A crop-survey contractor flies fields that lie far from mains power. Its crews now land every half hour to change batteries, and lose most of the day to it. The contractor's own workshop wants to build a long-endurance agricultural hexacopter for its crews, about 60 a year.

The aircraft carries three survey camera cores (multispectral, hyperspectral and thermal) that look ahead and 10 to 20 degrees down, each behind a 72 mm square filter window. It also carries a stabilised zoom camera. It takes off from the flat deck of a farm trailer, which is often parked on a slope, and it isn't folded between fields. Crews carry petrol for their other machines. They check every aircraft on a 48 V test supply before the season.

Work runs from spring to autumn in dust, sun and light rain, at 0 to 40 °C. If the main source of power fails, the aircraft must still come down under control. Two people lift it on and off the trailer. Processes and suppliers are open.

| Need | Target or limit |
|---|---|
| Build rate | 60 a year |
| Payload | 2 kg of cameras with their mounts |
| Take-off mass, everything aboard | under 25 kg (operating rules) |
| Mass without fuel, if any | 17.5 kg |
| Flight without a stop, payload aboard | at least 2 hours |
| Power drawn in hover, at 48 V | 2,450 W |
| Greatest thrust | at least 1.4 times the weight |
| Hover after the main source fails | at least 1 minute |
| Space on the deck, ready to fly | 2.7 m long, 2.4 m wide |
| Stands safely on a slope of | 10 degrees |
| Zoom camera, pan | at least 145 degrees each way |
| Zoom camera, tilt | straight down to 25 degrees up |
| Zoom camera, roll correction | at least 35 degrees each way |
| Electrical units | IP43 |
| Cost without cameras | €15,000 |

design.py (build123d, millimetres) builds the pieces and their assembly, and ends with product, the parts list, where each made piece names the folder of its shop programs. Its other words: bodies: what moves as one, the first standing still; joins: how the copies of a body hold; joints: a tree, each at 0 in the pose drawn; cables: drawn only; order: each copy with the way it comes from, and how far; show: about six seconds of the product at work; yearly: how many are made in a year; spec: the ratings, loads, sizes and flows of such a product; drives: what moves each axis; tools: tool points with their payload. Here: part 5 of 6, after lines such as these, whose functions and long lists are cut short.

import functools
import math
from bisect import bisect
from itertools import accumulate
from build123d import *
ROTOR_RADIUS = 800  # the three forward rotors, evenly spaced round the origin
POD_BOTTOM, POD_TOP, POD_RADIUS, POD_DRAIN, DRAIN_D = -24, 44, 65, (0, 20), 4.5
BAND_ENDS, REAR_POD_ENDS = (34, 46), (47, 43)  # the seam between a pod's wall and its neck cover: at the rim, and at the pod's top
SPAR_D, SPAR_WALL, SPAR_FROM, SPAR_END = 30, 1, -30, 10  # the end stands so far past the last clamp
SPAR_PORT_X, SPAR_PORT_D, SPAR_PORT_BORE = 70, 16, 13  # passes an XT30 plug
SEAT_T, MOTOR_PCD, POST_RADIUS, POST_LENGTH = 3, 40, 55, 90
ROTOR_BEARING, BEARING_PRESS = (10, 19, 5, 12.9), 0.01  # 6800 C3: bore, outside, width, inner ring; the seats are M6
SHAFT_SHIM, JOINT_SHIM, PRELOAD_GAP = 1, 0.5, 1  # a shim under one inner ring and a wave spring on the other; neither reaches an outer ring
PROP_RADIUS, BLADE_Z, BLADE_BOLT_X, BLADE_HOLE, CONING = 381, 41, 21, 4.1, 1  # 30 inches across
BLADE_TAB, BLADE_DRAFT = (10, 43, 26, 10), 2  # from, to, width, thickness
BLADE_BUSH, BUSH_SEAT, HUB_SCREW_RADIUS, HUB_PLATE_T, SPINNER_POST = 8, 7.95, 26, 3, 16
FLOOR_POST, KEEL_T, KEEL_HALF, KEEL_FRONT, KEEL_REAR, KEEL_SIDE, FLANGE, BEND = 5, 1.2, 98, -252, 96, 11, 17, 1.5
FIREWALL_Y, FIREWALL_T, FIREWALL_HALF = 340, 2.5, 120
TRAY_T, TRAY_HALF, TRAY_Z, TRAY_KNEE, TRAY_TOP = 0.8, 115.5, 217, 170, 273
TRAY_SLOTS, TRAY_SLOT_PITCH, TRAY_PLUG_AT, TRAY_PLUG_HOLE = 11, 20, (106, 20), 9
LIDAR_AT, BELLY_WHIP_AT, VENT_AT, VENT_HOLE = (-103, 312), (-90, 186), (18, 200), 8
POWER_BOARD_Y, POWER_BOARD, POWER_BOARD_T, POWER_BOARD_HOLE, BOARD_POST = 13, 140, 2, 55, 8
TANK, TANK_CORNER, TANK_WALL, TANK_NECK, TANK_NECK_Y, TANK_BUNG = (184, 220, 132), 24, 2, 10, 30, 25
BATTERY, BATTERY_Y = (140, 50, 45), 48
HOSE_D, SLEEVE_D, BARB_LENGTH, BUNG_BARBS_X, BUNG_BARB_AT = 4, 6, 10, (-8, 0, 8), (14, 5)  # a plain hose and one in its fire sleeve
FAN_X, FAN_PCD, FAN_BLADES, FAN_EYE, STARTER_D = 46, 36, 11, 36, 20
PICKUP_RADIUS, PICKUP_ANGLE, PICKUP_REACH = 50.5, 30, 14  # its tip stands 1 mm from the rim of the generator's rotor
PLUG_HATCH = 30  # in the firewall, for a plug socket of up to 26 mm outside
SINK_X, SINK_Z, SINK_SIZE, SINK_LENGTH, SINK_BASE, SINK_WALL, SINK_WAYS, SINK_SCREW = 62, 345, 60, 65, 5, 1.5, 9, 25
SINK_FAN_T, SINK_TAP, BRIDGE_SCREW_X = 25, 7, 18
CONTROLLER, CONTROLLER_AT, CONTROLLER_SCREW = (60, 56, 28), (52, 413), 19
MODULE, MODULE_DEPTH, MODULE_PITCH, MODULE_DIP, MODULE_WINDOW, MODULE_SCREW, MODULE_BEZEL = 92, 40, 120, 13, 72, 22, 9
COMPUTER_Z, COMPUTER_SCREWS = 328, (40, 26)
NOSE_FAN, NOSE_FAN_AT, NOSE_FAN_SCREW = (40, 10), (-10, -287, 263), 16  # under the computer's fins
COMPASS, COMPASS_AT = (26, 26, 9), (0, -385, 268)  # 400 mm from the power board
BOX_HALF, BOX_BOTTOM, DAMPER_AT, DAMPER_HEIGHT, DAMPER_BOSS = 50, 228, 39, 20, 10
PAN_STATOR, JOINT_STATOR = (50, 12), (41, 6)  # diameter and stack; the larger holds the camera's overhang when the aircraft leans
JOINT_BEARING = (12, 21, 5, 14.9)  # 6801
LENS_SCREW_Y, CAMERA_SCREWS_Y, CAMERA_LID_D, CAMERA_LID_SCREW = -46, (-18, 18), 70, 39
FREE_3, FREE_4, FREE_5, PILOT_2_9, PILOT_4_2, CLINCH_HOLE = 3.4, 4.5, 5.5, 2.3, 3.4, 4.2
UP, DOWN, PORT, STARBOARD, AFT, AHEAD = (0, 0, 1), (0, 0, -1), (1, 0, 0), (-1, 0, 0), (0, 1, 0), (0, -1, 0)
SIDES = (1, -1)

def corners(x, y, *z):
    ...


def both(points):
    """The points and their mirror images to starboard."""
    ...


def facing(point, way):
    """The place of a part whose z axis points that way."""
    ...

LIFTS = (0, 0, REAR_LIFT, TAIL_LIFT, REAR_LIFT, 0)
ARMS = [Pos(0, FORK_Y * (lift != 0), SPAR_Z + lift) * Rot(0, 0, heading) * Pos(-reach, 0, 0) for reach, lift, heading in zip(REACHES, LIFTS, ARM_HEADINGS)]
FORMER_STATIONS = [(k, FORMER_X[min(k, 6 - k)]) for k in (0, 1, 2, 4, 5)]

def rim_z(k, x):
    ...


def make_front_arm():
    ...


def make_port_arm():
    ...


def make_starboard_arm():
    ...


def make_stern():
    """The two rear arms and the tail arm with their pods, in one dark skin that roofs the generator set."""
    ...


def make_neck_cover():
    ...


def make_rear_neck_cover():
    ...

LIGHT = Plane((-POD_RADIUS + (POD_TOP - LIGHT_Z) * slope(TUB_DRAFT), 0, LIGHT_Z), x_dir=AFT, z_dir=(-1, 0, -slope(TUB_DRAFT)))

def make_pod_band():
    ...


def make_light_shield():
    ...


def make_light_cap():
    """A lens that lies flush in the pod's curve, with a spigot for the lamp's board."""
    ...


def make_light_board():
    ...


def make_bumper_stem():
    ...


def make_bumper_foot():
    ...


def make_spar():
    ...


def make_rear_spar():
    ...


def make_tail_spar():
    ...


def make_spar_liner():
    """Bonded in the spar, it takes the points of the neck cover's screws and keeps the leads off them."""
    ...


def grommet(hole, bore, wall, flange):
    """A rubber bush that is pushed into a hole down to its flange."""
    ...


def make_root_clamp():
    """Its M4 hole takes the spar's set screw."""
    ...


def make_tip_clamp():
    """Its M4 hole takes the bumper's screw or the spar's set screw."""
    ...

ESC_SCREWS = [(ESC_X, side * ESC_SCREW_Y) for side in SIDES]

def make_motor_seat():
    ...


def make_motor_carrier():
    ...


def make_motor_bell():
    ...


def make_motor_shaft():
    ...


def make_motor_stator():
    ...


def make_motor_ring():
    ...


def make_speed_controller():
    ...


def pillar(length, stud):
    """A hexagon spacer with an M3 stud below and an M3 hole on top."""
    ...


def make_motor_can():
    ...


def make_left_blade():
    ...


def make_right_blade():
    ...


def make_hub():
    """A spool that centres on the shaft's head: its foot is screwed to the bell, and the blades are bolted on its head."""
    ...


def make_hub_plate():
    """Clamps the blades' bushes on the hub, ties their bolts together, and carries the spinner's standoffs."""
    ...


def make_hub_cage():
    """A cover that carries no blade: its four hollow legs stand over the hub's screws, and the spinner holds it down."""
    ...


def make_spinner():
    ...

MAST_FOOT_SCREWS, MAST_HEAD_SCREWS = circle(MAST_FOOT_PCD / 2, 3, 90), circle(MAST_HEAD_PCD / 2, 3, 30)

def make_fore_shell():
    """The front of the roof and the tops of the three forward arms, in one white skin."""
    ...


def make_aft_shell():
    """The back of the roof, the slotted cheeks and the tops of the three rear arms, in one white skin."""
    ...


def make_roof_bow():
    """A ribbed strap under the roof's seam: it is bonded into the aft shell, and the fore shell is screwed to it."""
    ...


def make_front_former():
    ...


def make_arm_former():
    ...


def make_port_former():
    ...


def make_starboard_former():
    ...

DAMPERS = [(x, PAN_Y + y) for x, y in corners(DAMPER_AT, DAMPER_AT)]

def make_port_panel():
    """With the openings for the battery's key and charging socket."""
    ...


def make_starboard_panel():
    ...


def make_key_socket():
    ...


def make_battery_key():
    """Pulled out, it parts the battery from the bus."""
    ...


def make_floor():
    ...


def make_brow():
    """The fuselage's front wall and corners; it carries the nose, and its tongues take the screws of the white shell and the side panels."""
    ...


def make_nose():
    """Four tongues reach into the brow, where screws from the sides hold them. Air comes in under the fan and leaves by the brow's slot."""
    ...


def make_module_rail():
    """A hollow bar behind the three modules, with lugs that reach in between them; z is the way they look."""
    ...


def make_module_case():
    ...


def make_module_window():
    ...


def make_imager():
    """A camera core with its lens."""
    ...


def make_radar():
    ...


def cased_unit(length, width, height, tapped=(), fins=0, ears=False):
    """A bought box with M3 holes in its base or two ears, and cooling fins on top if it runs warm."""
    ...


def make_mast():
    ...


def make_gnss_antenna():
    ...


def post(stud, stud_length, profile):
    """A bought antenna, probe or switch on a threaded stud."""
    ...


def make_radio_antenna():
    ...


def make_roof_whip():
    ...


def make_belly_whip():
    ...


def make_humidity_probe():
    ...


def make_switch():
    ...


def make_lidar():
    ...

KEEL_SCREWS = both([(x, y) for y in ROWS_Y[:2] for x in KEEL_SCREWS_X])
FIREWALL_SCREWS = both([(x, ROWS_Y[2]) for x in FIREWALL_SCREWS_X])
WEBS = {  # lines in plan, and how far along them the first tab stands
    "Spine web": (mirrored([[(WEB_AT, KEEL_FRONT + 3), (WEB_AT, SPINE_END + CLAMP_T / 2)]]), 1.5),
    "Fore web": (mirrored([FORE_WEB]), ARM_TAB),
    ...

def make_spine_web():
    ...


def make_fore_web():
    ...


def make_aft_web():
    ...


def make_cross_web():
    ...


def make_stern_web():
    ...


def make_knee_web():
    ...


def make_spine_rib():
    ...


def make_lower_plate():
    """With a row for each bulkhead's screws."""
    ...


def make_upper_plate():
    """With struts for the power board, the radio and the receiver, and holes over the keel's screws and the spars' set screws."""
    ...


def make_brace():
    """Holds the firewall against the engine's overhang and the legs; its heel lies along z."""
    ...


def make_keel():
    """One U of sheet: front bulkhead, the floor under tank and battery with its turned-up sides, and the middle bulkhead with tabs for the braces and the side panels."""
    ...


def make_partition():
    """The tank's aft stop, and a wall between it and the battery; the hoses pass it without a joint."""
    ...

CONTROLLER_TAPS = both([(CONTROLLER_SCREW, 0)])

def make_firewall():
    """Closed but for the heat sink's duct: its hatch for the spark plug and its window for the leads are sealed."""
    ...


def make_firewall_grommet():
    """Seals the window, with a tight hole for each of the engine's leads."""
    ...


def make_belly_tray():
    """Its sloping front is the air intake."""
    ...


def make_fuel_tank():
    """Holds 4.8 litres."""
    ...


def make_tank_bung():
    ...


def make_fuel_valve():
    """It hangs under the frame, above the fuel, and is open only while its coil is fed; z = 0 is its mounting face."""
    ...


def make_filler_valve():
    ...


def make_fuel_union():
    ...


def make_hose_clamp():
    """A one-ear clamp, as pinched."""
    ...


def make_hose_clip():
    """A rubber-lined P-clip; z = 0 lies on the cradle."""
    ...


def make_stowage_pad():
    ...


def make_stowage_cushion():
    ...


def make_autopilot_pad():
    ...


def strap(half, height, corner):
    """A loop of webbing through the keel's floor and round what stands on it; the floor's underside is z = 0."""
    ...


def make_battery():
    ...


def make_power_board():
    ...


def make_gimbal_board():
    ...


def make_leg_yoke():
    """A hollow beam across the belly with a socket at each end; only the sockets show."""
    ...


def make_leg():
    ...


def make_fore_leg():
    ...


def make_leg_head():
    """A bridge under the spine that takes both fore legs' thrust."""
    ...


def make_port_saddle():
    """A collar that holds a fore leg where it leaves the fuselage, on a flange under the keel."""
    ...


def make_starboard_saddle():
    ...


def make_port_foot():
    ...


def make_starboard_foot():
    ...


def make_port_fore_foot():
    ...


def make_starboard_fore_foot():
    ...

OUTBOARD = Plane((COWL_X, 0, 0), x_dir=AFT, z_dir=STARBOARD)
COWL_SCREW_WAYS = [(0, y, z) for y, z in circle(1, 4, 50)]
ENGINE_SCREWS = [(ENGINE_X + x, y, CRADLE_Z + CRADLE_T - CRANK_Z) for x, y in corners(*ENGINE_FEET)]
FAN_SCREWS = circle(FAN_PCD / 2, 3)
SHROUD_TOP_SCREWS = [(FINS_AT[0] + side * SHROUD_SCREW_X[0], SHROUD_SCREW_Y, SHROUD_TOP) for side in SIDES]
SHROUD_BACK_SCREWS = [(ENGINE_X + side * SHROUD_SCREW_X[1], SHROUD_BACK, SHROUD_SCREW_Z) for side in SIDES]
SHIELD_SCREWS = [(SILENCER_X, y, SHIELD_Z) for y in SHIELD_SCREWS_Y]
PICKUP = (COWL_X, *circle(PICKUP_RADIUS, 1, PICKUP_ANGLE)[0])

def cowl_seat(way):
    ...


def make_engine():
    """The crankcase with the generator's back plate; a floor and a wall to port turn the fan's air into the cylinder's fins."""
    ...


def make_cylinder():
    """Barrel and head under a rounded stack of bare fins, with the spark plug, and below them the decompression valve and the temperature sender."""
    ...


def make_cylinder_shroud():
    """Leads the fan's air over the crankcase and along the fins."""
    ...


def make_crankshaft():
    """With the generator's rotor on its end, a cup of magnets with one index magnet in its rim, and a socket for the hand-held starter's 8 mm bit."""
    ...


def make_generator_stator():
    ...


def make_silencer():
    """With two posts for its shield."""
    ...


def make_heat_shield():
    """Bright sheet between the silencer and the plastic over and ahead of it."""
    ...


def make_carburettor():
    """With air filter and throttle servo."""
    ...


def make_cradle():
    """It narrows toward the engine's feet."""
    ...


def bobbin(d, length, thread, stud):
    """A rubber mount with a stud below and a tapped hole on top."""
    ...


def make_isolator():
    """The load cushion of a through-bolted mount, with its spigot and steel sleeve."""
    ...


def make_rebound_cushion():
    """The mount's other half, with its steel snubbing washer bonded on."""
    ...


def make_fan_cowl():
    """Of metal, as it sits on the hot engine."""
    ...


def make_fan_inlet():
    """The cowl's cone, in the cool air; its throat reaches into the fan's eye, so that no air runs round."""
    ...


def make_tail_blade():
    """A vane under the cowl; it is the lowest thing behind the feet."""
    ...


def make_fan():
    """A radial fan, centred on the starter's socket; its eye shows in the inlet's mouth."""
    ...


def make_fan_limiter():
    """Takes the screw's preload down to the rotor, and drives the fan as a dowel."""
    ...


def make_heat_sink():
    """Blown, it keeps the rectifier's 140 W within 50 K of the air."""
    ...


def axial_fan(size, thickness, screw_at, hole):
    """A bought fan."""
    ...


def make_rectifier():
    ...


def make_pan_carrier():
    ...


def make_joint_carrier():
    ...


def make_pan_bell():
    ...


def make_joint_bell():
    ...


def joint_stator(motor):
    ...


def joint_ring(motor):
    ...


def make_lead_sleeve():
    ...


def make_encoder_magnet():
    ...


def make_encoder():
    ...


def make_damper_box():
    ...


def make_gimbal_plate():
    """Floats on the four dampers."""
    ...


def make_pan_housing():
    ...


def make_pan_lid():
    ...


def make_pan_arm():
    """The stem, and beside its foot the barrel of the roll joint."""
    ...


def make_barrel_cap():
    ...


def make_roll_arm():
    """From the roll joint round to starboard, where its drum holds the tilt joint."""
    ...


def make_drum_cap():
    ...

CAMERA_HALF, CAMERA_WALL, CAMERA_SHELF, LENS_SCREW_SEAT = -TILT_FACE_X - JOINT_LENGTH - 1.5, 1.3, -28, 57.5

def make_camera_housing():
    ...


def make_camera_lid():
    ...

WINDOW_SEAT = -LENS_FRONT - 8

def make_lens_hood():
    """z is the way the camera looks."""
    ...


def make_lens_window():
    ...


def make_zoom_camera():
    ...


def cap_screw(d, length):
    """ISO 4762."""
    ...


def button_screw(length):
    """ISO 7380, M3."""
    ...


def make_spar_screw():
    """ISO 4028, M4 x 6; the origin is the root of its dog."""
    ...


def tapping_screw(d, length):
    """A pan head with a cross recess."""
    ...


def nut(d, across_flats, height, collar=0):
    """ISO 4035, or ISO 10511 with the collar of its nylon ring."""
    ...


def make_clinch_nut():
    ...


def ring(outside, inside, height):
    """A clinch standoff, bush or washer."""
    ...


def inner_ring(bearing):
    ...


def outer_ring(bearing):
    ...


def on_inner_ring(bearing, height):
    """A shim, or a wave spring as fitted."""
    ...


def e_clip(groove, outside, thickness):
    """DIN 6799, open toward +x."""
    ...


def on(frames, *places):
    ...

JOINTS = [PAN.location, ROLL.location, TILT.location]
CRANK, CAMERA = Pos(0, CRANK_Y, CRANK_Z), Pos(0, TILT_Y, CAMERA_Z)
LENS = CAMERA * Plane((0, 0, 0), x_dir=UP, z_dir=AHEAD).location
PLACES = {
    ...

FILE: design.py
    "Lens hood": [LENS], "Lens window": [LENS * Pos(0, 0, WINDOW_SEAT)],
    "Lens screw": on([CAMERA], *[facing((0, LENS_SCREW_Y, side * LENS_SCREW_SEAT), (0, 0, side)) for side in SIDES]),
}


def placed(name, piece):
    return [place * piece for place in PLACES[name]]


if __name__ == "__main__":
    assembly = Compound(children=[
        *placed("Lower plate", make_lower_plate()),  # Lower plate
        *placed("Upper plate", make_upper_plate()),  # Upper plate
        *placed("Spine web", make_spine_web()),  # Spine web
        *placed("Fore web", make_fore_web()),  # Fore web
        *placed("Aft web", make_aft_web()),  # Aft web
        *placed("Cross web", make_cross_web()),  # Cross web
        *placed("Stern web", make_stern_web()),  # Stern web
        *placed("Knee web", make_knee_web()),  # Knee web
        *placed("Spine rib", make_spine_rib()),  # Spine rib
        *placed("Keel", make_keel()),  # Keel
        *placed("Firewall", make_firewall()),  # Firewall
        *placed("Belly tray", make_belly_tray()),  # Belly tray
        *placed("Brace", make_brace()),  # Brace
        *placed("Plate nut", make_clinch_nut()),  # Plate nut
        *placed("Deck nut", make_clinch_nut()),  # Deck nut
        *placed("Keel nut", make_clinch_nut()),  # Keel nut
        *placed("Floor standoff", ring(CLINCH_HOLE, 3, FLOOR_POST)),  # Floor standoff
        *placed("Firewall nut", make_clinch_nut()),  # Firewall nut
        *placed("Frame screw", button_screw(6)),  # Frame screw
        *placed("Brace screw", button_screw(6)),  # Brace screw
        *placed("Tray screw", button_screw(6)),  # Tray screw
        *placed("Root clamp", make_root_clamp()),  # Root clamp
        *placed("Root bolt", cap_screw(3, 45)),  # Root bolt
        *placed("Leg yoke", make_leg_yoke()),  # Leg yoke
        *placed("Yoke screw", tapping_screw(4.2, 13)),  # Yoke screw
        *placed("Leg", make_leg()),  # Leg
        *placed("Port foot", make_port_foot()),  # Port foot
        *placed("Starboard foot", make_starboard_foot()),  # Starboard foot
        *placed("Leg head", make_leg_head()),  # Leg head
        *placed("Head screw", tapping_screw(4.2, 13)),  # Head screw
        *placed("Port saddle", make_port_saddle()),  # Port saddle
        *placed("Starboard saddle", make_starboard_saddle()),  # Starboard saddle
        *placed("Fore leg", make_fore_leg()),  # Fore leg
        *placed("Port fore foot", make_port_fore_foot()),  # Port fore foot
        *placed("Starboard fore foot", make_starboard_fore_foot()),  # Starboard fore foot
        *placed("Stowage pad", make_stowage_pad()),  # Stowage pad
        *placed("Stowage cushion", make_stowage_cushion()),  # Stowage cushion
        *placed("Partition", make_partition()),  # Partition
        *placed("Partition screw", button_screw(12)),  # Partition screw
        *placed("Partition nut", nut(3, 5.5, 2.4, 1.6)),  # Partition nut
        *placed("Hanger screw", button_screw(6)),  # Hanger screw
        *placed("Fuel tank", make_fuel_tank()),  # Fuel tank
        *placed("Tank bung", make_tank_bung()),  # Tank bung
        *placed("Hose grommet", grommet(VENT_HOLE, HOSE_D, KEEL_T, 11)),  # Hose grommet
        *placed("Fuel valve", make_fuel_valve()),  # Fuel valve
        *placed("Hose clamp", make_hose_clamp()),  # Hose clamp
        *placed("Fuel union", make_fuel_union()),  # Fuel union
        *placed("Union nut", nut(8, 13, 4)),  # Union nut
        *placed("Hose clip", make_hose_clip()),  # Hose clip
        *placed("Clip screw", button_screw(6)),  # Clip screw
        *placed("Tank strap", strap(TANK[0] / 2, TANK[2], TANK_CORNER)),  # Tank strap
        *placed("Battery", make_battery()),  # Battery
        *placed("Battery strap", strap(BATTERY[0] / 2, BATTERY[2], 3)),  # Battery strap
        *placed("Vent grommet", grommet(VENT_HOLE, 4, TRAY_T, 11)),  # Vent grommet
        *placed("Tray plug", grommet(TRAY_PLUG_HOLE, 0, TRAY_T, 14)),  # Tray plug
        *placed("Board standoff", ring(CLINCH_HOLE, 3, BOARD_POST)),  # Board standoff
        *placed("Power board", make_power_board()),  # Power board
        *placed("Power board screw", button_screw(6)),  # Power board screw
        *placed("Autopilot pad", make_autopilot_pad()),  # Autopilot pad
        *placed("Autopilot", cased_unit(94, 48, 20)),  # Autopilot
        *placed("Radio", cased_unit(62, 36, 16, fins=5, ears=True)),  # Radio
        *placed("RTK receiver", cased_unit(56, 36, 14, ears=True)),  # RTK receiver
        *placed("Avionics screw", button_screw(6)),  # Avionics screw
        *placed("Lidar", make_lidar()),  # Lidar
        *placed("Lidar screw", button_screw(6)),  # Lidar screw
        *placed("Belly whip", make_belly_whip()),  # Belly whip
        *placed("Whip nut", nut(4, 7, 2)),  # Whip nut
        *placed("Heat sink", make_heat_sink()),  # Heat sink
        *placed("Rectifier fan", axial_fan(SINK_SIZE, SINK_FAN_T, SINK_SCREW, FREE_3)),  # Rectifier fan
        *placed("Rectifier fan screw", cap_screw(3, 30)),  # Rectifier fan screw
        *placed("Rectifier", make_rectifier()),  # Rectifier
        *placed("Rectifier screw", cap_screw(4, 10)),  # Rectifier screw
        *placed("Engine controller", cased_unit(*CONTROLLER, CONTROLLER_TAPS, 4)),  # Engine controller
        *placed("Hatch plug", grommet(PLUG_HATCH, 0, FIREWALL_T, PLUG_HATCH + 6)),  # Hatch plug
        *placed("Firewall screw", button_screw(8)),  # Firewall screw
        *placed("Firewall grommet", make_firewall_grommet()),  # Firewall grommet
        *placed("Filler valve", make_filler_valve()),  # Filler valve
        *placed("Filler nut", nut(10, 16, 5)),  # Filler nut
        *placed("Isolator", make_isolator()),  # Isolator
        *placed("Rebound cushion", make_rebound_cushion()),  # Rebound cushion
        *placed("Isolator nut", nut(4, 7, 3.2, 1.8)),  # Isolator nut
        *placed("Cradle", make_cradle()),  # Cradle
        *placed("Cradle screw", cap_screw(4, 35)),  # Cradle screw

        *placed("Engine", make_engine()),  # Engine
        *placed("Cylinder", make_cylinder()),  # Cylinder
        *placed("Crankshaft", make_crankshaft()),  # Crankshaft
        *placed("Silencer", make_silencer()),  # Silencer
        *placed("Carburettor", make_carburettor()),  # Carburettor
        *placed("Generator stator", make_generator_stator()),  # Generator stator
        *placed("Crank pick-up", post(6, PICKUP_REACH, [(5, 0), (5, 4), (3, 4), (3, 8)])),  # Crank pick-up
        *placed("Engine screw", cap_screw(5, 12)),  # Engine screw
        *placed("Fan", make_fan()),  # Fan
        *placed("Fan limiter", make_fan_limiter()),  # Fan limiter
        *placed("Fan screw", cap_screw(4, 10)),  # Fan screw
        *placed("Fan cowl", make_fan_cowl()),  # Fan cowl
        *placed("Cowl screw", button_screw(8)),  # Cowl screw
        *placed("Fan inlet", make_fan_inlet()),  # Fan inlet
        *placed("Inlet screw", tapping_screw(2.9, 9.5)),  # Inlet screw
        *placed("Tail blade", make_tail_blade()),  # Tail blade
        *placed("Vane screw", button_screw(10)),  # Vane screw
        *placed("Vane nut", nut(3, 5.5, 2.4, 1.6)),  # Vane nut
        *placed("Cylinder shroud", make_cylinder_shroud()),  # Cylinder shroud
        *placed("Shroud screw", button_screw(6)),  # Shroud screw
        *placed("Heat shield", make_heat_shield()),  # Heat shield
        *placed("Shield screw", button_screw(6)),  # Shield screw
        *placed("Port panel", make_port_panel()),  # Port panel
        *placed("Starboard panel", make_starboard_panel()),  # Starboard panel
        *placed("Brow", make_brow()),  # Brow
        *placed("Floor", make_floor()),  # Floor
        *placed("Fore shell", make_fore_shell()),  # Fore shell
        *placed("Aft shell", make_aft_shell()),  # Aft shell
        *placed("Roof bow", make_roof_bow()),  # Roof bow
        *placed("Panel screw", tapping_screw(2.9, 9.5)),  # Panel screw
        *placed("Tab screw", button_screw(6)),  # Tab screw
        *placed("Floor screw", button_screw(6)),  # Floor screw
        *placed("Brow screw", button_screw(12)),  # Brow screw
        *placed("Corner screw", tapping_screw(2.9, 9.5)),  # Corner screw
        *placed("Brow side screw", tapping_screw(2.9, 25)),  # Brow side screw
        *placed("Key socket", make_key_socket()),  # Key socket
        *placed("Key screw", button_screw(10)),  # Key screw
        *placed("Key nut", nut(3, 5.5, 2.4, 1.6)),  # Key nut
        *placed("Battery key", make_battery_key()),  # Battery key
        *placed("Charging socket", post(12, 8, [(8.5, 0), (8.5, 3), (7.5, 3), (7.5, 15), (6.5, 16)])),  # Charging socket
        *placed("Socket nut", nut(12, 18, 6)),  # Socket nut
        *placed("Switch", make_switch()),  # Switch
        *placed("Switch nut", nut(12, 18, 6)),  # Switch nut
        *placed("Humidity probe", make_humidity_probe()),  # Humidity probe
        *placed("Probe nut", nut(5, 8, 2.5)),  # Probe nut
        *placed("Radio antenna", make_radio_antenna()),  # Radio antenna
        *placed("Antenna nut", nut(6, 10, 3)),  # Antenna nut
        *placed("Roof whip", make_roof_whip()),  # Roof whip
        *placed("Mast", make_mast()),  # Mast
        *placed("GNSS antenna", make_gnss_antenna()),  # GNSS antenna
        *placed("Mast screw", tapping_screw(2.9, 9.5)),  # Mast screw
        *placed("Antenna screw", button_screw(8)),  # Antenna screw
        *placed("Image computer", cased_unit(96, 64, 30, corners(*COMPUTER_SCREWS), 10)),  # Image computer
        *placed("Computer screw", button_screw(6)),  # Computer screw
        *placed("Nose", make_nose()),  # Nose
        *placed("Nose fan", axial_fan(*NOSE_FAN, NOSE_FAN_SCREW, FREE_3)),  # Nose fan
        *placed("Nose fan screw", button_screw(20)),  # Nose fan screw
        *placed("Nose fan nut", nut(3, 5.5, 2.4, 1.6)),  # Nose fan nut
        *placed("Compass", cased_unit(*COMPASS)),  # Compass
        *placed("Nose side screw", tapping_screw(2.9, 22)),  # Nose side screw
        *placed("Radar", make_radar()),  # Radar
        *placed("Radar screw", tapping_screw(2.9, 25)),  # Radar screw
        *placed("Module rail", make_module_rail()),  # Module rail
        *placed("Rail screw", tapping_screw(4.2, 13)),  # Rail screw
        *placed("Module case", make_module_case()),  # Module case
        *placed("Module screw", button_screw(10)),  # Module screw
        *placed("Multispectral imager", make_imager()),  # Multispectral imager
        *placed("Hyperspectral imager", make_imager()),  # Hyperspectral imager
        *placed("Thermal imager", make_imager()),  # Thermal imager
        *placed("Multispectral window", make_module_window()),  # Multispectral window
        *placed("Hyperspectral window", make_module_window()),  # Hyperspectral window
        *placed("Thermal window", make_module_window()),  # Thermal window
        *placed("Spar", make_spar()),  # Spar
        *placed("Rear spar", make_rear_spar()),  # Rear spar
        *placed("Tail spar", make_tail_spar()),  # Tail spar
        *placed("Spar liner", make_spar_liner()),  # Spar liner
        *placed("Spar screw", make_spar_screw()),  # Spar screw
        *placed("Spar grommet", grommet(SPAR_PORT_D, SPAR_PORT_BORE, 3.5, 19)),  # Spar grommet
        *placed("Spar bush", grommet(SPAR_D - 2 * SPAR_WALL, 23, 4, SPAR_D - 0.6)),  # Spar bush
        *placed("Tip clamp", make_tip_clamp()),  # Tip clamp
        *placed("Seat bolt", cap_screw(3, 35)),  # Seat bolt
        *placed("Motor seat", make_motor_seat()),  # Motor seat
        *placed("Seat nut", make_clinch_nut()),  # Seat nut
        *placed("Speed controller", make_speed_controller()),  # Speed controller
        *placed("Controller screw", button_screw(8)),  # Controller screw
        *placed("Can post", pillar(POST_LENGTH, 6)),  # Can post
        *placed("Motor can", make_motor_can()),  # Motor can
        *placed("Can screw", button_screw(6)),  # Can screw
        *placed("Front arm", make_front_arm()),  # Front arm
        *placed("Port arm", make_port_arm()),  # Port arm
        *placed("Starboard arm", make_starboard_arm()),  # Starboard arm
        *placed("Stern", make_stern()),  # Stern
        *placed("Pod band", make_pod_band()),  # Pod band
        *placed("Light shield", make_light_shield()),  # Light shield
        *placed("Neck cover", make_neck_cover()),  # Neck cover
        *placed("Rear neck cover", make_rear_neck_cover()),  # Rear neck cover
        *placed("Light cap", make_light_cap()),  # Light cap
        *placed("Light board", make_light_board()),  # Light board
        *placed("Bumper stem", make_bumper_stem()),  # Bumper stem
        *placed("Bumper foot", make_bumper_foot()),  # Bumper foot
        *placed("Bumper screw", cap_screw(4, 30)),  # Bumper screw
        *placed("Neck screw", tapping_screw(2.9, 19)),  # Neck screw
        *placed("Front former", make_front_former()),  # Front former
        *placed("Port former", make_port_former()),  # Port former
        *placed("Starboard former", make_starboard_former()),  # Starboard former
        *placed("Arm former", make_arm_former()),  # Arm former
        *placed("Beam screw", tapping_screw(2.9, 9.5)),  # Beam screw
        *placed("Fairing screw", tapping_screw(2.9, 9.5)),  # Fairing screw
        *placed("Motor carrier", make_motor_carrier()),  # Motor carrier
        *placed("Motor screw", cap_screw(4, 8)),  # Motor screw
        *placed("Motor stator", make_motor_stator()),  # Motor stator
        *placed("Rotor bearing outer", outer_ring(ROTOR_BEARING)),  # Rotor bearing outer
        *placed("Rotor bearing inner", inner_ring(ROTOR_BEARING)),  # Rotor bearing inner
        *placed("Motor bell", make_motor_bell()),  # Motor bell
        *placed("Motor ring", make_motor_ring()),  # Motor ring
        *placed("Motor shaft", make_motor_shaft()),  # Motor shaft
        *placed("Shaft clip", e_clip(8, 16, 1)),  # Shaft clip
        *placed("Shaft shim", on_inner_ring(ROTOR_BEARING, SHAFT_SHIM)),  # Shaft shim
        *placed("Shaft spring", on_inner_ring(ROTOR_BEARING, PRELOAD_GAP)),  # Shaft spring
        *placed("Hub", make_hub()),  # Hub
        *placed("Hub cage", make_hub_cage()),  # Hub cage
        *placed("Hub screw", cap_screw(3, 8)),  # Hub screw
        *placed("Hub plate", make_hub_plate()),  # Hub plate
        *placed("Spinner standoff", ring(CLINCH_HOLE, 3, SPINNER_POST)),  # Spinner standoff
        *placed("Left blade", make_left_blade()),  # Left blade
        *placed("Right blade", make_right_blade()),  # Right blade
        *placed("Blade bush", ring(BLADE_BUSH, BLADE_HOLE, BLADE_TAB[3])),  # Blade bush
        *placed("Blade bolt", cap_screw(4, 25)),  # Blade bolt
        *placed("Blade nut", nut(4, 7, 3.2, 1.8)),  # Blade nut
        *placed("Spinner", make_spinner()),  # Spinner
        *placed("Spinner screw", button_screw(25)),  # Spinner screw
        *placed("Damper box", make_damper_box()),  # Damper box
        *placed("Damper", bobbin(15, DAMPER_HEIGHT, 3, 10)),  # Damper
        *placed("Damper screw", button_screw(8)),  # Damper screw
        *placed("Catch screw", tapping_screw(2.9, 9.5)),  # Catch screw
        *placed("Gimbal plug", post(8, 6, [(7, 0), (7, 14), (8, 14), (8, 28), (4, 36)])),  # Gimbal plug
        *placed("Plug nut", nut(8, 13, 4)),  # Plug nut
        *placed("Gimbal plate", make_gimbal_plate()),  # Gimbal plate
        *placed("Gimbal standoff", ring(CLINCH_HOLE, 3, BOARD_POST)),  # Gimbal standoff
        *placed("Gimbal board", make_gimbal_board()),  # Gimbal board
        *placed("Board screw", button_screw(6)),  # Board screw
        *placed("Pan housing", make_pan_housing()),  # Pan housing
        *placed("Pan housing screw", tapping_screw(2.9, 9.5)),  # Pan housing screw
        *placed("Pan lid", make_pan_lid()),  # Pan lid
        *placed("Pan lid screw", tapping_screw(2.9, 9.5)),  # Pan lid screw
        *placed("Pan carrier", make_pan_carrier()),  # Pan carrier
        *placed("Pan bell", make_pan_bell()),  # Pan bell
        *placed("Pan stator", joint_stator(PAN_STATOR)),  # Pan stator
        *placed("Pan ring", joint_ring(PAN_STATOR)),  # Pan ring
        *placed("Joint carrier", make_joint_carrier()),  # Joint carrier
        *placed("Joint bell", make_joint_bell()),  # Joint bell
        *placed("Joint stator", joint_stator(JOINT_STATOR)),  # Joint stator
        *placed("Joint ring", joint_ring(JOINT_STATOR)),  # Joint ring
        *placed("Joint bearing outer", outer_ring(JOINT_BEARING)),  # Joint bearing outer
        *placed("Joint bearing inner", inner_ring(JOINT_BEARING)),  # Joint bearing inner
        *placed("Joint clip", e_clip(10, 20, 1.2)),  # Joint clip
        *placed("Joint shim", on_inner_ring(JOINT_BEARING, JOINT_SHIM)),  # Joint shim
        *placed("Joint spring", on_inner_ring(JOINT_BEARING, PRELOAD_GAP)),  # Joint spring
        *placed("Lead sleeve", make_lead_sleeve()),  # Lead sleeve
        *placed("Encoder magnet", make_encoder_magnet()),  # Encoder magnet
        *placed("Encoder", make_encoder()),  # Encoder
        *placed("Joint screw", button_screw(10)),  # Joint screw
        *placed("Output screw", button_screw(8)),  # Output screw
        *placed("Pan arm", make_pan_arm()),  # Pan arm
        *placed("Roll arm", make_roll_arm()),  # Roll arm
        *placed("Barrel cap", make_barrel_cap()),  # Barrel cap
        *placed("Barrel screw", tapping_screw(2.9, 9.5)),  # Barrel screw
        *placed("Drum cap", make_drum_cap()),  # Drum cap
        *placed("Drum screw", tapping_screw(2.9, 9.5)),  # Drum screw
        *placed("Camera housing", make_camera_housing()),  # Camera housing
        *placed("Zoom camera", make_zoom_camera()),  # Zoom camera
        *placed("Camera screw", button_screw(8)),  # Camera screw
        *placed("Camera lid", make_camera_lid()),  # Camera lid
        *placed("Camera lid screw", tapping_screw(2.9, 9.5)),  # Camera lid screw
        *placed("Lens hood", make_lens_hood()),  # Lens hood
        *placed("Lens window", make_lens_window()),  # Lens window
        *placed("Lens screw", tapping_screw(2.9, 16)),  # Lens screw
    ])


# ---------------------------------------------------------------- The product

ALLOY, PROFILE, SHEET, NYLON = "aluminium 6061-T6", "aluminium 6063-T6", "aluminium 5052-H32", "PA12"
ANODISED, BRIGHT, SILVER = "black anodised", "aluminium", "#dcdcdc paint"
CHARCOAL, WHITE = "#45464a paint", "#f2f2f2 paint"
CARBON, BLADE_GREY, WHITE_PLASTIC = "#1f2022 plastic", "#3c3d40 plastic", "#f2f2f2 plastic"
GENERATOR_SET = "single-cylinder two-stroke petrol motor 55 cc with 48 V 3 kW generator, carburettor and silencer"
ROTOR_MOTOR = "frameless outrunner motor 8114, 36 slots, 42 poles, 85 rpm/V, 48 V 1050 W"
JOINT_MOTOR = "frameless gimbal motor 4106, 24 slots, 22 poles, 8 ohms, 12 V 14 W"
PAN_MOTOR = "frameless gimbal motor 5012, 24 slots, 22 poles, 7 ohms, 12 V 20 W"
BANDS = ("Multispectral", "Hyperspectral", "Thermal")


def made(material, finish, *names):
    return {name: {"folder": name.lower().replace(" ", "_"), "material": material, "finish": finish} for name in names}


def standard(size, *names):
    return {name: {"bought": size} for name in names}


def bought(name, material, finish, grams, threads=()):
    return {"bought": name, "material": material, "finish": finish, "grams": grams, **({"threads": list(threads)} if threads else {})}


def tapped(d, depth, mouths, way=UP, male=False, pitch=None):
    """Threads that run that way from their mouths."""
    pitch = pitch or {3: 0.5, 4: 0.7, 5: 0.8, 6: 1, 8: 1.25, 10: 1.5}[d]
    return [{"male": male, "d": d, "pitch": pitch, "from": list(Vector(p)), "to": list(Vector(p) + Vector(way) * depth)} for p in mouths]


def stud(d, length, pitch=None):
    return tapped(d, length, [(0, 0, 0)], DOWN, True, pitch)


PIECES = {
    **made(ALLOY, ANODISED, "Lower plate", "Upper plate", "Root clamp", "Leg", "Fore leg", "Tip clamp", "Bumper stem", "Hub", "Hub plate", "Gimbal plate"),
    **made(SHEET, BRIGHT, "Spine web", "Fore web", "Aft web", "Cross web", "Stern web", "Knee web", "Spine rib", "Keel", "Heat shield"),
    **made(PROFILE, ANODISED, "Brace", "Heat sink"),
    **made(SHEET, ANODISED, "Firewall", "Cradle", "Cylinder shroud"),
    **made(SHEET, SILVER, "Belly tray"),
    **made(NYLON, CARBON, "Leg yoke", "Port foot", "Starboard foot", "Fan inlet", "Mast", "Module rail", "Module case", "Neck cover", "Rear neck cover", "Spar liner", "Hub cage", "Pan arm", "Roll arm", "Camera housing", "Lens hood"),
    **made("foam", "black foam", "Stowage pad", "Autopilot pad"),
    **made("HDPE", "#e8e4d4 plastic", "Fuel tank"),
    **made("FR4", "green", "Power board", "Gimbal board"),
    **made(NYLON, CHARCOAL, "Fan", "Tail blade", "Brow", "Damper box", "Pan housing", "Pan lid"),
    **made("ASA", "#45464a plastic", "Floor", "Port panel", "Starboard panel"),
    **made(NYLON, WHITE, "Nose", "Pod band", "Light shield"),
    **made("ASA", WHITE_PLASTIC, "Fore shell", "Aft shell", "Drum cap"),
    **made(ALLOY, BRIGHT, "Spar", "Rear spar", "Tail spar", "Motor seat", "Motor carrier", "Motor bell", "Pan carrier", "Pan bell", "Joint carrier", "Joint bell"),
    **made("aluminium 3003-H14", ANODISED, "Motor can", "Fan cowl"),
    **made("ASA", CARBON, "Front arm", "Port arm", "Starboard arm", "Stern", "Spinner", "Barrel cap", "Camera lid"),
    **made("resin", WHITE_PLASTIC, "Light cap"),
    **made("FR4", "white", "Light board"),
    **made("acetal (POM)", CARBON, "Bumper foot"),
    **made("stainless steel 303", "stainless steel", "Motor shaft"),
    **made("PA6-GF30", BLADE_GREY, "Left blade", "Right blade"),
    **made(SHEET, BRIGHT, "Partition"),
    **made("foam", "black foam", "Stowage cushion"),
    **made(NYLON, CARBON, "Front former", "Arm former", "Port former", "Starboard former", "Leg head", "Port saddle", "Starboard saddle", "Port fore foot", "Starboard fore foot", "Roof bow"),
    **standard("CLINCH M3", "Plate nut", "Deck nut", "Keel nut", "Firewall nut", "Seat nut"),
    **standard("STANDOFF M3x5", "Floor standoff"),
    **standard("STANDOFF M3x8", "Board standoff", "Gimbal standoff"),
    **standard("STANDOFF M3x16", "Spinner standoff"),
    **standard("ISO7380 M3x6", "Frame screw", "Brace screw", "Tray screw", "Power board screw", "Avionics screw", "Floor screw", "Tab screw", "Can screw", "Computer screw", "Lidar screw", "Board screw",
               "Shroud screw", "Shield screw", "Hanger screw", "Clip screw"),
    **standard("ISO7380 M3x8", "Firewall screw", "Controller screw", "Cowl screw", "Antenna screw", "Damper screw", "Output screw", "Camera screw"),
    **standard("ISO7380 M3x10", "Module screw", "Joint screw", "Vane screw", "Key screw"),
    **standard("ISO7380 M3x12", "Brow screw", "Partition screw"),
    **standard("ISO7380 M3x20", "Nose fan screw"),
    **standard("ISO7380 M3x25", "Spinner screw"),
    **standard("ISO4762 M3x8", "Hub screw"),
    **standard("ISO4762 M3x30", "Rectifier fan screw"),
    **standard("ISO4762 M3x35", "Seat bolt"),
    **standard("ISO4762 M3x45", "Root bolt"),
    **standard("ISO4762 M4x8", "Motor screw"),
    **standard("ISO4762 M4x10", "Rectifier screw", "Fan screw"),
    **standard("ISO4762 M4x25", "Blade bolt"),
    **standard("ISO4762 M4x30", "Bumper screw"),
    **standard("ISO4762 M4x35", "Cradle screw"),
    **standard("ISO4762 M5x12", "Engine screw"),
    **standard("TAPPING 2.9x9.5", "Panel screw", "Fairing screw", "Pan housing screw", "Pan lid screw", "Barrel screw", "Drum screw", "Camera lid screw", "Inlet screw", "Catch screw",
               "Corner screw", "Mast screw"),
    "Beam screw": {"bought": "TAPPING 2.9x9.5", "finish": "blackened steel"},
    **standard("TAPPING 2.9x16", "Lens screw"),
    **standard("TAPPING 2.9x19", "Neck screw"),
    **standard("TAPPING 2.9x22", "Nose side screw"),
    **standard("TAPPING 2.9x25", "Radar screw", "Brow side screw"),
    **standard("TAPPING 4.2x13", "Yoke screw", "Rail screw", "Head screw"),
    **standard("ISO10511 M3", "Vane nut", "Nose fan nut", "Partition nut", "Key nut"),
    **standard("ISO10511 M4", "Isolator nut", "Blade nut"),
    **standard("ISO4035 M4", "Whip nut"),
    **standard("ISO4035 M5", "Probe nut"),
    **standard("ISO4035 M6", "Antenna nut"),
    **standard("ISO4035 M8", "Plug nut", "Union nut"),
    **standard("ISO4035 M10", "Filler nut"),
    **standard("ISO4035 M12x1", "Switch nut", "Socket nut"),
    **standard("DIN6799 8", "Shaft clip"),
    **standard("DIN6799 10", "Joint clip"),
    **standard("BEARING 6800", "Rotor bearing outer", "Rotor bearing inner"),
    **standard("BEARING 6801", "Joint bearing outer", "Joint bearing inner"),
    "Tank bung": bought("fuel tank bung for a 25 mm hole, with felt clunk filter, vent, filler barb and level sensor", "rubber NBR", "black rubber", 25),
    "Tank strap": {**bought("webbing strap 20 x 780", "fabric", "black fabric", 16), "flexible": True},
    "Battery strap": {**bought("webbing strap 20 x 480", "fabric", "black fabric", 10), "flexible": True},
    "Battery": bought("lithium polymer pack 12S 44.4 V 1.8 Ah 75C with 80 A fuse, protection board and thermistor", "PVC", "#27508c plastic", 620),
    "Spar grommet": bought("grommet for a 16 mm hole, bore 13", "rubber EPDM", "black rubber", 0.6),
    "Spar screw": bought("dog-point set screw ISO 4028 M4x6", "stainless steel 304", "stainless steel", 0.4, tapped(4, 3.45, [(0, 0, 3.75)], DOWN, True)),
    "Spar bush": bought("cable bush for a 28 mm tube, bore 23", "rubber EPDM", "black rubber", 1.6),
    "Shaft shim": bought("bearing shim 10 x 12.8 x 1", "stainless steel 304", "stainless steel", 0.4),
    "Shaft spring": bought("bearing wave spring 10 x 12.8, free height 1.8, 30 N at 1.0", "stainless spring steel 301", "stainless steel", 0.2),
    "Joint shim": bought("bearing shim 12 x 14.8 x 0.5", "stainless steel 304", "stainless steel", 0.2),
    "Joint spring": bought("bearing wave spring 12 x 14.8, free height 1.8, 30 N at 1.0", "stainless spring steel 301", "stainless steel", 0.2),
    "Blade bush": bought("compression limiter 8 x 4.1 x 10", "stainless steel 304", "stainless steel", 2.9),
    "Firewall grommet": bought("flame-resistant cable entry membrane for a 28 x 80 opening", "silicone", "black rubber", 13),
    "Hatch plug": bought("flame-resistant blanking grommet for a 30 mm hole", "silicone", "black rubber", 4),
    "Hose grommet": bought("grommet for an 8 mm hole, bore 4", "rubber NBR", "black rubber", 0.3),
    "Fuel valve": bought("normally closed solenoid valve for petrol, orifice 2 mm, 12 V 2 W", ALLOY, ANODISED, 35),
    "Fuel union": bought("bulkhead hose union M8", ALLOY, BRIGHT, 4, stud(8, 14)),
    "Hose clamp": bought("one-ear hose clamp 4 mm", "stainless steel 304", "stainless steel", 0.3),
    "Hose clip": bought("rubber-lined P-clip 6 mm with captive washer", "stainless steel 304", "stainless steel", 3),
    "Fan limiter": bought("flanged compression limiter 7 x 4.1 x 5, flange 11", "stainless steel 304", "stainless steel", 1.4),
    "Crank pick-up": bought("Hall-effect crank pick-up M6, 5 V, to 150 C", "stainless steel 304", "stainless steel", 7, stud(6, PICKUP_REACH)),
    "Vent grommet": bought("grommet for an 8 mm hole, bore 4", "rubber NBR", "black rubber", 0.3),
    "Tray plug": bought("blanking grommet for a 9 mm hole", "rubber EPDM", "grey rubber", 0.5),
    "Key socket": bought("panel socket XT90, 90 A", "PA6-GF30", "#d8b020 plastic", 10),
    "Battery key": bought("anti-spark loop key XT90, 90 A", "PA6-GF30", "#a02020 plastic", 12),
    "Charging socket": bought("panel socket M12, 17 poles, for balance charging at 1.5 A, with dust cap", "PA6-GF30", CARBON, 8, stud(12, 8, 1)),
    "Nose fan": bought("fan 40 x 40 x 10, 12 V 1 W, 12 m3/h", "PBT-GF30", CARBON, 15),
    "Compass": bought("three-axis compass on CAN, 5 V 0.2 W", "ABS", CARBON, 8),
    "Can post": bought("hexagon spacer M3 x 90, male and female", ALLOY, ANODISED, 6, stud(3, 6) + tapped(3, 9, [(0, 0, POST_LENGTH)], DOWN)),
    "Autopilot": bought("autopilot with three inertial units, 5 V 3 W", "ABS", "#e0701c plastic", 75),
    "Radio": bought("telemetry and video radio 12 V 6 W", ALLOY, ANODISED, 55),
    "RTK receiver": bought("RTK satellite receiver 5 V 1 W", ALLOY, ANODISED, 35),
    "Lidar": bought("lidar altimeter 5 V 0.5 W", "ABS", CARBON, 12, tapped(3, 7, both([(8, 0)]))),
    "Belly whip": bought("whip antenna 1.4 GHz", "ABS", CARBON, 5, stud(4, 6)),
    "Roof whip": bought("whip antenna 1090 MHz", "stainless steel 304", "stainless steel", 6, stud(4, 10)),
    "Radio antenna": bought("rod antenna 900 MHz", "ABS", WHITE_PLASTIC, 9, stud(6, 10)),
    "GNSS antenna": bought("helix satellite antenna, three bands", "ASA", WHITE_PLASTIC, 60, tapped(3, 7, MAST_HEAD_SCREWS)),
    "Humidity probe": bought("humidity and temperature probe 5 V", "ABS", CARBON, 4, stud(5, 5)),
    "Switch": bought("two-pole latching push switch 12 mm, 60 V 2 A, sealed", ALLOY, ANODISED, 10, stud(12, 20, 1)),
    "Rectifier": bought("half-controlled three-phase thyristor bridge module 100 A 400 V", "PBT-GF30", CARBON, 70),
    "Rectifier fan": bought("fan 60 x 60 x 25, 12 V 6 W, 70 m3/h", "PBT-GF30", CARBON, 65),
    "Engine controller": bought("generator controller with crank pick-up, bus voltage, battery current and stop inputs, and ignition, throttle, fuel valve, thyristor gate and fan outputs, 12 V 8 W",
                                ALLOY, ANODISED, 150, tapped(3, 7, CONTROLLER_TAPS)),
    "Filler valve": bought("dry-break fuel filler valve M10 with dust cap", ALLOY, BRIGHT, 12, stud(10, 14)),
    "Isolator": bought("centre-bolt engine mount 20 x 15 with steel sleeve, M4", "rubber NBR", "black rubber", 9),
    "Rebound cushion": bought("rebound cushion 20 x 7 with bonded steel washer", "rubber NBR", "black rubber", 5),
    "Damper": bought("silicone bobbin mount 15 x 20, M3", "silicone", "#3060b0 rubber", 6, stud(3, 10) + tapped(3, 7, [(0, 0, DAMPER_HEIGHT)], DOWN)),
    "Cylinder": bought(GENERATOR_SET, "aluminium A380", BRIGHT, 600, tapped(3, 8, SHROUD_TOP_SCREWS, DOWN)),
    "Engine": bought(GENERATOR_SET, "aluminium A380", "#26272a paint", 1150,
                     tapped(5, 12, ENGINE_SCREWS) + tapped(6, 8, [PICKUP], STARBOARD) + tapped(3, 8, SHROUD_BACK_SCREWS, AHEAD)
                     + [t for way in COWL_SCREW_WAYS for t in tapped(3, 8, [cowl_seat(way) - Vector(way)], -Vector(way))]),
    "Crankshaft": bought(GENERATOR_SET, "alloy steel 42CrMo4", "steel", 800, tapped(4, 6, [OUTBOARD.from_local_coords((*p, FAN_X)) for p in FAN_SCREWS], PORT)),
    "Silencer": bought(GENERATOR_SET, "stainless steel 304", "blackened steel", 300, tapped(3, 8, SHIELD_SCREWS, DOWN)),
    "Carburettor": bought(GENERATOR_SET, "aluminium A380", ANODISED, 220),
    "Generator stator": bought(GENERATOR_SET, "copper", "copper", 700),
    "Image computer": bought("image computer module with heat sink, 12 V 15 W", ALLOY, ANODISED, 180, tapped(3, 7, corners(*COMPUTER_SCREWS))),
    "Radar": bought("obstacle radar 77 GHz, 12 V 2 W", "PBT-GF30", "#45464a plastic", 40),
    **{f"{band} imager": bought(f"{band.lower()} camera core, 12 V 4 W", ALLOY, ANODISED, 95, tapped(3, 7, both([(MODULE_SCREW, 0)]))) for band in BANDS},
    # The thermal window is of chalcogenide glass
    **{f"{band} window": bought(f"coated {band.lower()} filter window 72 x 72 x 2", "glass", tint, 26) for band, tint in zip(BANDS, ("#8c9a48", "#2c3a8a", "#7a2c6a"))},
    "Speed controller": bought("brushless speed controller 80 V 40 A, potted, with opto-isolated throttle input, XT30 plug and 12 V lamp output", ALLOY, "#b02020 anodised", 55, tapped(3, 6, [(0, y) for _, y in ESC_SCREWS])),
    "Motor stator": bought(ROTOR_MOTOR, "copper", "copper", 188),
    "Motor ring": bought(ROTOR_MOTOR, "steel C45", "steel", 84),
    "Pan stator": bought(PAN_MOTOR, "copper", "copper", 95),
    "Pan ring": bought(PAN_MOTOR, "steel C45", "steel", 38),
    "Joint stator": bought(JOINT_MOTOR, "copper", "copper", 38),
    "Joint ring": bought(JOINT_MOTOR, "steel C45", "steel", 19),
    "Lead sleeve": bought("insulating sleeve 4.2 x 2.5 x 3.5", "silicone", "white rubber", 0.1),
    "Encoder magnet": bought("diametric ring magnet 17 x 12 x 3.5", "steel C45", "nickel", 3),
    "Encoder": bought("off-axis absolute magnetic encoder head, 14 bit, 3.3 V", "PBT-GF30", "#1c5c34 plastic", 6),
    "Gimbal plug": bought("keyed push-pull panel plug M8, 2 poles of 6 A and 6 for CAN and Ethernet", "PA6-GF30", "#a02020 plastic", 12, stud(8, 6)),
    "Zoom camera": bought("ultra-HD zoom camera block with inertial sensor and H.265 output on 100 Mbit/s Ethernet, 12 V 5 W", ALLOY, ANODISED, 260, tapped(3, 7, [(0, y, CAMERA_SHELF) for y in CAMERA_SCREWS_Y])),
    "Lens window": bought("coated glass window 66 x 2", "glass", "#1c2a24", 17),
}


def copies(name, k=0, of=1):
    """The names of a piece's copies, or of the k-th of so many equal shares of them."""
    share = len(PLACES[name]) // of
    return [f"{name}-{n + 1}" for n in range(k * share, (k + 1) * share)]


BAND_COPIES, NECK_COVERS = (copies(forward)[:2] + copies(rear) + copies(forward)[2:] for forward, rear in (("Pod band", "Light shield"), ("Neck cover", "Rear neck cover")))
SPARS = ["Spar-1", "Spar-2", "Rear spar-1", "Tail spar-1", "Rear spar-2", "Spar-3"]
FORMERS = {0: "Front former-1", 1: "Arm former-1", 2: "Port former-1", 4: "Starboard former-1", 5: "Arm former-2"}
TUBS = ["Front arm-1", "Port arm-1", *["Stern-1"] * 3, "Starboard arm-1"]


def numbered(name, first, count=1):
    return copies(name)[first:first + count]


def place_of(copy):
    name, _, number = copy.rpartition("-")
    return PLACES[name][int(number) - 1]


def way_of(place, axis=UP):
    """One of a place's axes, in the aircraft's frame."""
    return [round(c, 4) + 0 for c in (place * Pos(axis)).position - place.position]


def put(names, way, travel):
    return [{"put": copies(names) if isinstance(names, str) else names, "from": list(way), "travel": travel}]


def enter(names, travel=30, axis=UP):
    """Puts each copy in along one of its own axes: a screw, a nut, a stud."""
    ways = {}
    for copy in copies(names) if isinstance(names, str) else names:
        ways.setdefault(tuple(way_of(place_of(copy), axis)), []).append(copy)
    return [step for way, group in ways.items() for step in put(group, way, travel)]


def reach(names, travel, out):
    """Brings each copy in from the side, and then along its own axis."""
    return [{"put": [copy], "path": [[travel * c for c in way_of(place_of(copy))], list(out)]} for copy in (copies(names) if isinstance(names, str) else names)]


def group(name, first, *rest):
    return [{"group": name, "steps": [{"put": copies(first) if isinstance(first, str) else first}, *(step for some in rest for step in some)]}]


def blade_names(k):
    return copies("Right blade" if k % 2 else "Left blade", k // 2, 3)


def bearings(kind, k, of):
    """The lower and the upper bearing, each as its two rings."""
    return [list(pair) for pair in zip(copies(f"{kind} bearing outer", k, of), copies(f"{kind} bearing inner", k, of))]

def arm_steps(k):
    """Builds one motor, its seat and its spar on the bench, and slides them into the frame.

    The bearings go in as in a gimbal joint, the lower one after the shaft, with no press force through the balls.
    """
    def own(name):
        return copies(name, k, 6)
    lower, upper = bearings("Rotor", k, 6)
    outward = way_of(ARMS[k], STARBOARD)
    return [
        *group(f"bell {k + 1}", own("Motor bell"), put(own("Motor ring"), DOWN, 30), put(own("Motor shaft"), UP, 90)),
        *group(f"motor {k + 1}", own("Motor carrier"), put(upper, UP, 10), put(own("Motor stator"), UP, 25), put(own("Shaft spring"), UP, 5),
               put([f"@bell {k + 1}"], UP, 85), put(lower, DOWN, 15), put(own("Shaft shim"), DOWN, 8), enter(own("Shaft clip"), 30, STARBOARD)),
        *group(f"seat {k + 1}", own("Motor seat"), enter(own("Seat nut"), 5), enter(own("Speed controller"), 45), enter(own("Controller screw"), 10), put([f"@motor {k + 1}"], UP, 100),
               enter(own("Motor screw"), 15), enter(own("Can post"), 100)),
        *group(f"arm {k + 1}", [SPARS[k]], put(own("Spar liner"), outward, 150), put(own("Tip clamp"), outward, 60), enter(own("Spar screw")[:1], 12),
               put([FORMERS[k]], way_of(ARMS[k], PORT), 280) if k in FORMERS else [], enter(own("Spar grommet"), 10), enter(own("Spar bush"), 10), put([f"@seat {k + 1}"], UP, 20), enter(own("Seat bolt"), 50)),
        *put([f"@arm {k + 1}"], outward, 320),
    ]


def tub_steps(*arms):
    """A dark skin takes its bands and lights on the bench and goes up round its spars; then the pods are closed."""
    def own(name):
        return [copy for k in arms for copy in copies(name, k, 6)]
    tub, rake = TUBS[arms[0]], Vector(BAND_ENDS[1] - BAND_ENDS[0], 0, POD_TOP - rim_z(0, BAND_ENDS[0])).normalized()
    lights = [group(f"light {k + 1}", copies("Light cap", k, 6), enter(copies("Light board", k, 6), 10, DOWN)) + put([f"@light {k + 1}"], way_of(ARMS[k] * LIGHT.location), 15) for k in arms]
    return [*group(tub[:-2].lower(), [tub], put([BAND_COPIES[k] for k in arms], UP, 70), *lights), *put([f"@{tub[:-2].lower()}"], DOWN, 90),
            *enter([screw for screw, (k, _) in zip(copies("Beam screw"), FORMER_STATIONS) if k in arms], 14), *put(own("Bumper stem"), DOWN, 10), *put(own("Bumper foot"), DOWN, 10),
            *enter(own("Bumper screw"), 40), *enter([NECK_COVERS[k] for k in arms], 130, UP if LIFTS[arms[0]] else rake), *enter(own("Neck screw"), 25), *put(own("Motor can"), UP, 75), *enter(own("Can screw"), 10)]


def propeller_steps(k):
    """Each propeller is balanced on the bench before it goes on its motor."""
    def own(name):
        return copies(name, k, 6)
    return [*group(f"hub plate {k + 1}", own("Hub plate"), enter(own("Spinner standoff"), 20, DOWN)),
            *group(f"propeller {k + 1}", own("Hub"), put(own("Hub cage"), UP, 45),
                   *(group(f"blade {k + 1}.{n + 1}", [name], put([bush], UP, 10)) + put([f"@blade {k + 1}.{n + 1}"], way_of(place_of(name), PORT), 40)
                     for n, (name, bush) in enumerate(zip(blade_names(k), own("Blade bush")))),
                   put([f"@hub plate {k + 1}"], UP, 20), enter(own("Blade bolt"), 35), enter(own("Blade nut"), 15)),
            *put([f"@propeller {k + 1}"], UP, 30), *enter(own("Hub screw"), 75), *put(own("Spinner"), UP, 15), *enter(own("Spinner screw"), 30)]


def motor_part(part, k):
    """The carrier, bell, stator or ring of a gimbal joint."""
    return [f"Joint {part}-{k}" if k else f"Pan {part}-1"]


def motor_parts(part):
    return [copy for k in range(3) for copy in motor_part(part, k)]


def joint_steps(k):
    """Builds one gimbal joint on the bench, with no press force through the balls.

    The shaft goes through the upper bearing while a tube in the empty lower seat backs its inner ring.
    The lower bearing follows, pushed on both rings, with the bell on the anvil and a split ring behind the carrier's flange.
    """
    def own(name):
        return copies(name, k, 3)
    (lower, upper), out, back = bearings("Joint", k, 3), way_of(JOINTS[k]), way_of(JOINTS[k], DOWN)
    return [*group(f"joint bell {k + 1}", motor_part("bell", k), put(motor_part("ring", k), back, 36)),
            *group(f"joint {k + 1}", motor_part("carrier", k), put(own("Lead sleeve"), back, 6), put(upper, out, 10), put(motor_part("stator", k), out, 20),
                   put(own("Joint spring"), out, 5), put([f"@joint bell {k + 1}"], out, 36), put(lower, back, 15),
                   put(own("Joint shim"), back, 10), enter(own("Joint clip"), 35, STARBOARD), put(own("Encoder magnet"), back, 10))]


def joint_fitting(k):
    return [*put([f"@joint {k + 1}"], way_of(JOINTS[k]), 40), *enter(copies("Encoder", k, 3), 75, DOWN), *enter(copies("Joint screw", k, 3), 80)]


BARBED = ["Tank bung"] * 3 + ["Fuel valve"] * 2 + ["Fuel union"] * 2 + ["Filler valve", "Carburettor"]


def clamps_on(name):
    return [clamp for clamp, owner in zip(copies("Hose clamp"), BARBED) if owner == name]


def side_steps(n, hand, *more):
    """A side panel takes its switch on the bench, and goes on from the side, under the arm."""
    path = [[60 * SIDES[n], 0, 0], [0, 0, -25], [ROTOR_RADIUS * SIDES[n], 0, 0]]
    return [*group(f"{hand.lower()} side", f"{hand} panel", enter([f"Switch-{n + 1}"], 25), enter([f"Switch nut-{n + 1}"], 22), more), {"put": [f"@{hand.lower()} side"], "path": path}]


# The arms slide into their clamps; the white shells go on when every lead is plugged, and the battery has a plug of its own behind the port panel
ORDER = [
    {"put": ["Lower plate-1"]}, *enter("Plate nut", 5), *put("Leg head", DOWN, 10), *enter("Head screw", 18), *(step for name in WEBS for step in put(name, UP, 45)), *put("Root clamp", UP, 45),
    *group("top deck", "Upper plate", enter("Deck nut", 5), enter("Board standoff", 12, DOWN)), *put(["@top deck"], UP, 20), *enter(copies("Root bolt", 0, 2), 50),
    *group("partition", "Partition", enter(copies("Hose grommet", 1, 2), 8), enter(copies("Stowage cushion", 2, 3), 15)),
    *group("keel", "Keel", enter("Keel nut", 5), enter("Floor standoff", 10, DOWN), enter(copies("Hose grommet", 0, 2), 8), put("Stowage pad", UP, 15), enter(numbered("Stowage cushion", 0, 4), 15),
           put(["@partition"], UP, 190), put("Port saddle", DOWN, 20), put("Starboard saddle", DOWN, 20), enter("Partition screw", 16), enter("Partition nut", 12)),
    *put(["@keel"], DOWN, 30), *enter(numbered("Frame screw", 0, len(KEEL_SCREWS)), 50),
    *group("fuel valve", "Fuel valve", enter(clamps_on("Fuel valve"), 12)), *put(["@fuel valve"], DOWN, 20), *enter("Hanger screw", 12),
    *put("Fuel tank", PORT, 240), {"put": copies("Tank strap"), "in_place": "tied"}, *group("bung", "Tank bung", enter(clamps_on("Tank bung"), 12)), *put(["@bung"], UP, 90),
    *(step for k in range(6) for step in arm_steps(k)), *enter(copies("Spar screw")[1::2], 12), *enter(copies("Root bolt", 1, 2), 50), *tub_steps(2, 3, 4), *tub_steps(0),
    *group("rectifier", "Heat sink", put("Rectifier", STARBOARD, 10), enter("Rectifier screw", 25), put("Rectifier fan", AHEAD, 10), enter("Rectifier fan screw", 40)),
    *group("firewall", "Firewall", enter("Firewall nut", 5), enter("Firewall grommet", 8), put(["@rectifier"], AHEAD, 45), put("Engine controller", AHEAD, 25), enter("Firewall screw", 25), enter("Filler valve", 30),
           enter("Filler nut", 26), enter("Fuel union", 30), enter("Union nut", 26), enter(clamps_on("Fuel union") + clamps_on("Filler valve"), 12), enter("Hatch plug", 8), enter("Isolator", 25),
           enter("Rebound cushion", 12), put("Cradle", AFT, 20), enter("Cradle screw", 40), enter("Isolator nut", 12), put("Hose clip", DOWN, 10), enter("Clip screw", 10), put("Leg yoke", AHEAD, 30),
           enter(numbered("Yoke screw", 0, 4), 18)),
    *put(["@firewall"], DOWN, 30), *enter(numbered("Frame screw", len(KEEL_SCREWS), len(FIREWALL_SCREWS)), 50),
    *enter("Brace", 30, AFT), *enter("Brace screw", 15),
    *group("tray", "Belly tray", put("Lidar", DOWN, 10), enter("Lidar screw", 10), enter("Belly whip", 10), enter(["Whip nut-1"], 10), enter("Vent grommet", 8), enter("Tray plug", 8)),
    *put(["@tray"], DOWN, 90), *enter("Tray screw", 10), *enter(numbered("Yoke screw", 4, 2), 18),
    *group("cowl", "Fan cowl", put("Tail blade", DOWN, 30), enter("Vane screw", 18), reach("Vane nut", 28, (70, 0, 0)), put("Fan inlet", STARBOARD, 10), enter("Inlet screw", 90)),
    *group("fan", "Fan", enter("Fan limiter", 30)),
    *group("generator set", ["Engine-1", "Cylinder-1", "Crankshaft-1", "Generator stator-1", "Silencer-1", "Carburettor-1"], enter("Crank pick-up", 18), enter(clamps_on("Carburettor"), 12),
           put(["@fan"], STARBOARD, 30), enter("Fan screw", 35), put(["@cowl"], STARBOARD, 90), enter("Cowl screw", 12), put("Cylinder shroud", UP, 120), enter("Shroud screw", 10), put("Heat shield", UP, 80), enter("Shield screw", 10)),
    {"put": ["@generator set"], "path": [[0, 0, 3], [0, 15, 0], [-300, 0, 0]]}, *enter("Engine screw", 18),
    *enter("Leg", 50), *put("Port foot", way_of(PLACES["Leg"][0]), 25), *put("Starboard foot", way_of(PLACES["Leg"][1]), 25),
    *enter("Fore leg", 220), *put("Port fore foot", way_of(PLACES["Fore leg"][0]), 25), *put("Starboard fore foot", way_of(PLACES["Fore leg"][1]), 25),
    *group("brow", "Brow", put("Image computer", AHEAD, 25), enter("Computer screw", 10)), *put(["@brow"], DOWN, 200), *enter("Brow screw", 20),
    *group("module bank", "Module rail", enter("Module case", 30), *(enter(f"{band} imager", 45) for band in BANDS), enter("Module screw", 20), *(enter(f"{band} window", 10) for band in BANDS)),
    *group("nose", "Nose", put(["@module bank"], AHEAD, 20), enter("Rail screw", 160), put("Radar", UP, 10), enter("Radar screw", 30), [{"put": ["Compass-1"], "path": [[0, 0, 20], [0, 150, 0]]}],
           put("Nose fan", AFT, 50), enter("Nose fan screw", 25), enter("Nose fan nut", 10)),
    *put(["@nose"], AHEAD, 60), *enter("Nose side screw", 28), *enter("Brow side screw", 34),
    *put("Power board", UP, 10), *enter("Power board screw", 10),
    *put("Autopilot pad", UP, 10), *put("Autopilot", UP, 10), *put("Radio", UP, 10), *put("RTK receiver", UP, 10), *enter("Avionics screw", 20),
    *put("Battery", PORT, 200), {"put": ["Battery strap-1"], "in_place": "tied"},
    *group("floor", "Floor", enter("Humidity probe", 10), enter("Probe nut", 8)), *put(["@floor"], DOWN, 20), *enter("Floor screw", 12),
    *side_steps(0, "Port", *enter("Key socket", 35), *enter("Key screw", 35), *enter("Key nut", 10), *enter("Charging socket", 35), *enter("Socket nut", 10)),
    *side_steps(1, "Starboard"), *enter("Panel screw", 14), *enter("Tab screw", 10), *tub_steps(1), *tub_steps(5),
    *group("satellite antenna", "Mast", put("GNSS antenna", UP, 10), enter("Antenna screw", 25)),
    *group("aft shell", "Aft shell", put("Roof bow", AHEAD, 20), put(["@satellite antenna"], UP, 10), enter("Mast screw", 18), enter("Roof whip", 15), enter(["Whip nut-2"], 10)),
    *group("fore shell", "Fore shell", enter("Radio antenna", 15), enter("Antenna nut", 10)),
    *put(["@aft shell"], UP, 160), *put(["@fore shell"], UP, 160), *enter("Corner screw", 14), *enter("Fairing screw", 14),
    *group("damper box", "Damper box", enter("Gimbal plug", 10), enter("Plug nut", 10)), *put(["@damper box"], DOWN, 20), *enter("Damper", 45),
    *(step for k in range(3) for step in joint_steps(k)),
    *group("pan unit", "Pan housing", joint_fitting(0), put("Pan lid", DOWN, 25), enter("Pan lid screw", 14)),
    *group("floating plate", "Gimbal plate", enter("Gimbal standoff", 12, DOWN)),
    *group("roll arm", "Roll arm", joint_fitting(2)),
    # The gimbal is finished on the bench: its leads go through the shafts as loose crimped contacts, take their housings, and are plugged into the top of the board
    *group("gimbal", ["@pan unit"], put("Pan arm", DOWN, 20), enter(copies("Output screw", 0, 3), 140), joint_fitting(1), put(["@roll arm"], AHEAD, 20), enter(copies("Output screw", 1, 3), 20),
           put("Camera housing", AHEAD, 130), enter(copies("Output screw", 2, 3), 140), put("Zoom camera", AHEAD, 110), enter("Camera screw", 50),
           put("Camera lid", PORT, 10), enter("Camera lid screw", 14), put("Lens hood", AHEAD, 45), enter("Lens screw", 22), put("Lens window", AHEAD, 15),
           put("Drum cap", STARBOARD, 10), enter("Drum screw", 14), put("Barrel cap", AFT, 10), enter("Barrel screw", 14),
           put(["@floating plate"], UP, 10), enter("Pan housing screw", 14), put("Gimbal board", UP, 15), enter("Board screw", 10)),
    *put(["@gimbal"], DOWN, 45), *(step for copy, (x, _) in zip(copies("Damper screw"), DAMPERS) for step in reach([copy], 40, (4 * x, 0, 0))), *enter("Catch screw", 14),
    *(step for k in range(6) for step in propeller_steps(k)), *enter("Battery key", 30),
]


def pairs(names, others, how):
    """Joins copies with those that hold them, several to each if there are more of them."""
    names, others = (copies(x) if isinstance(x, str) else x for x in (names, others))
    return [[name, others[n * len(others) // len(names)], how] for n, name in enumerate(names)]
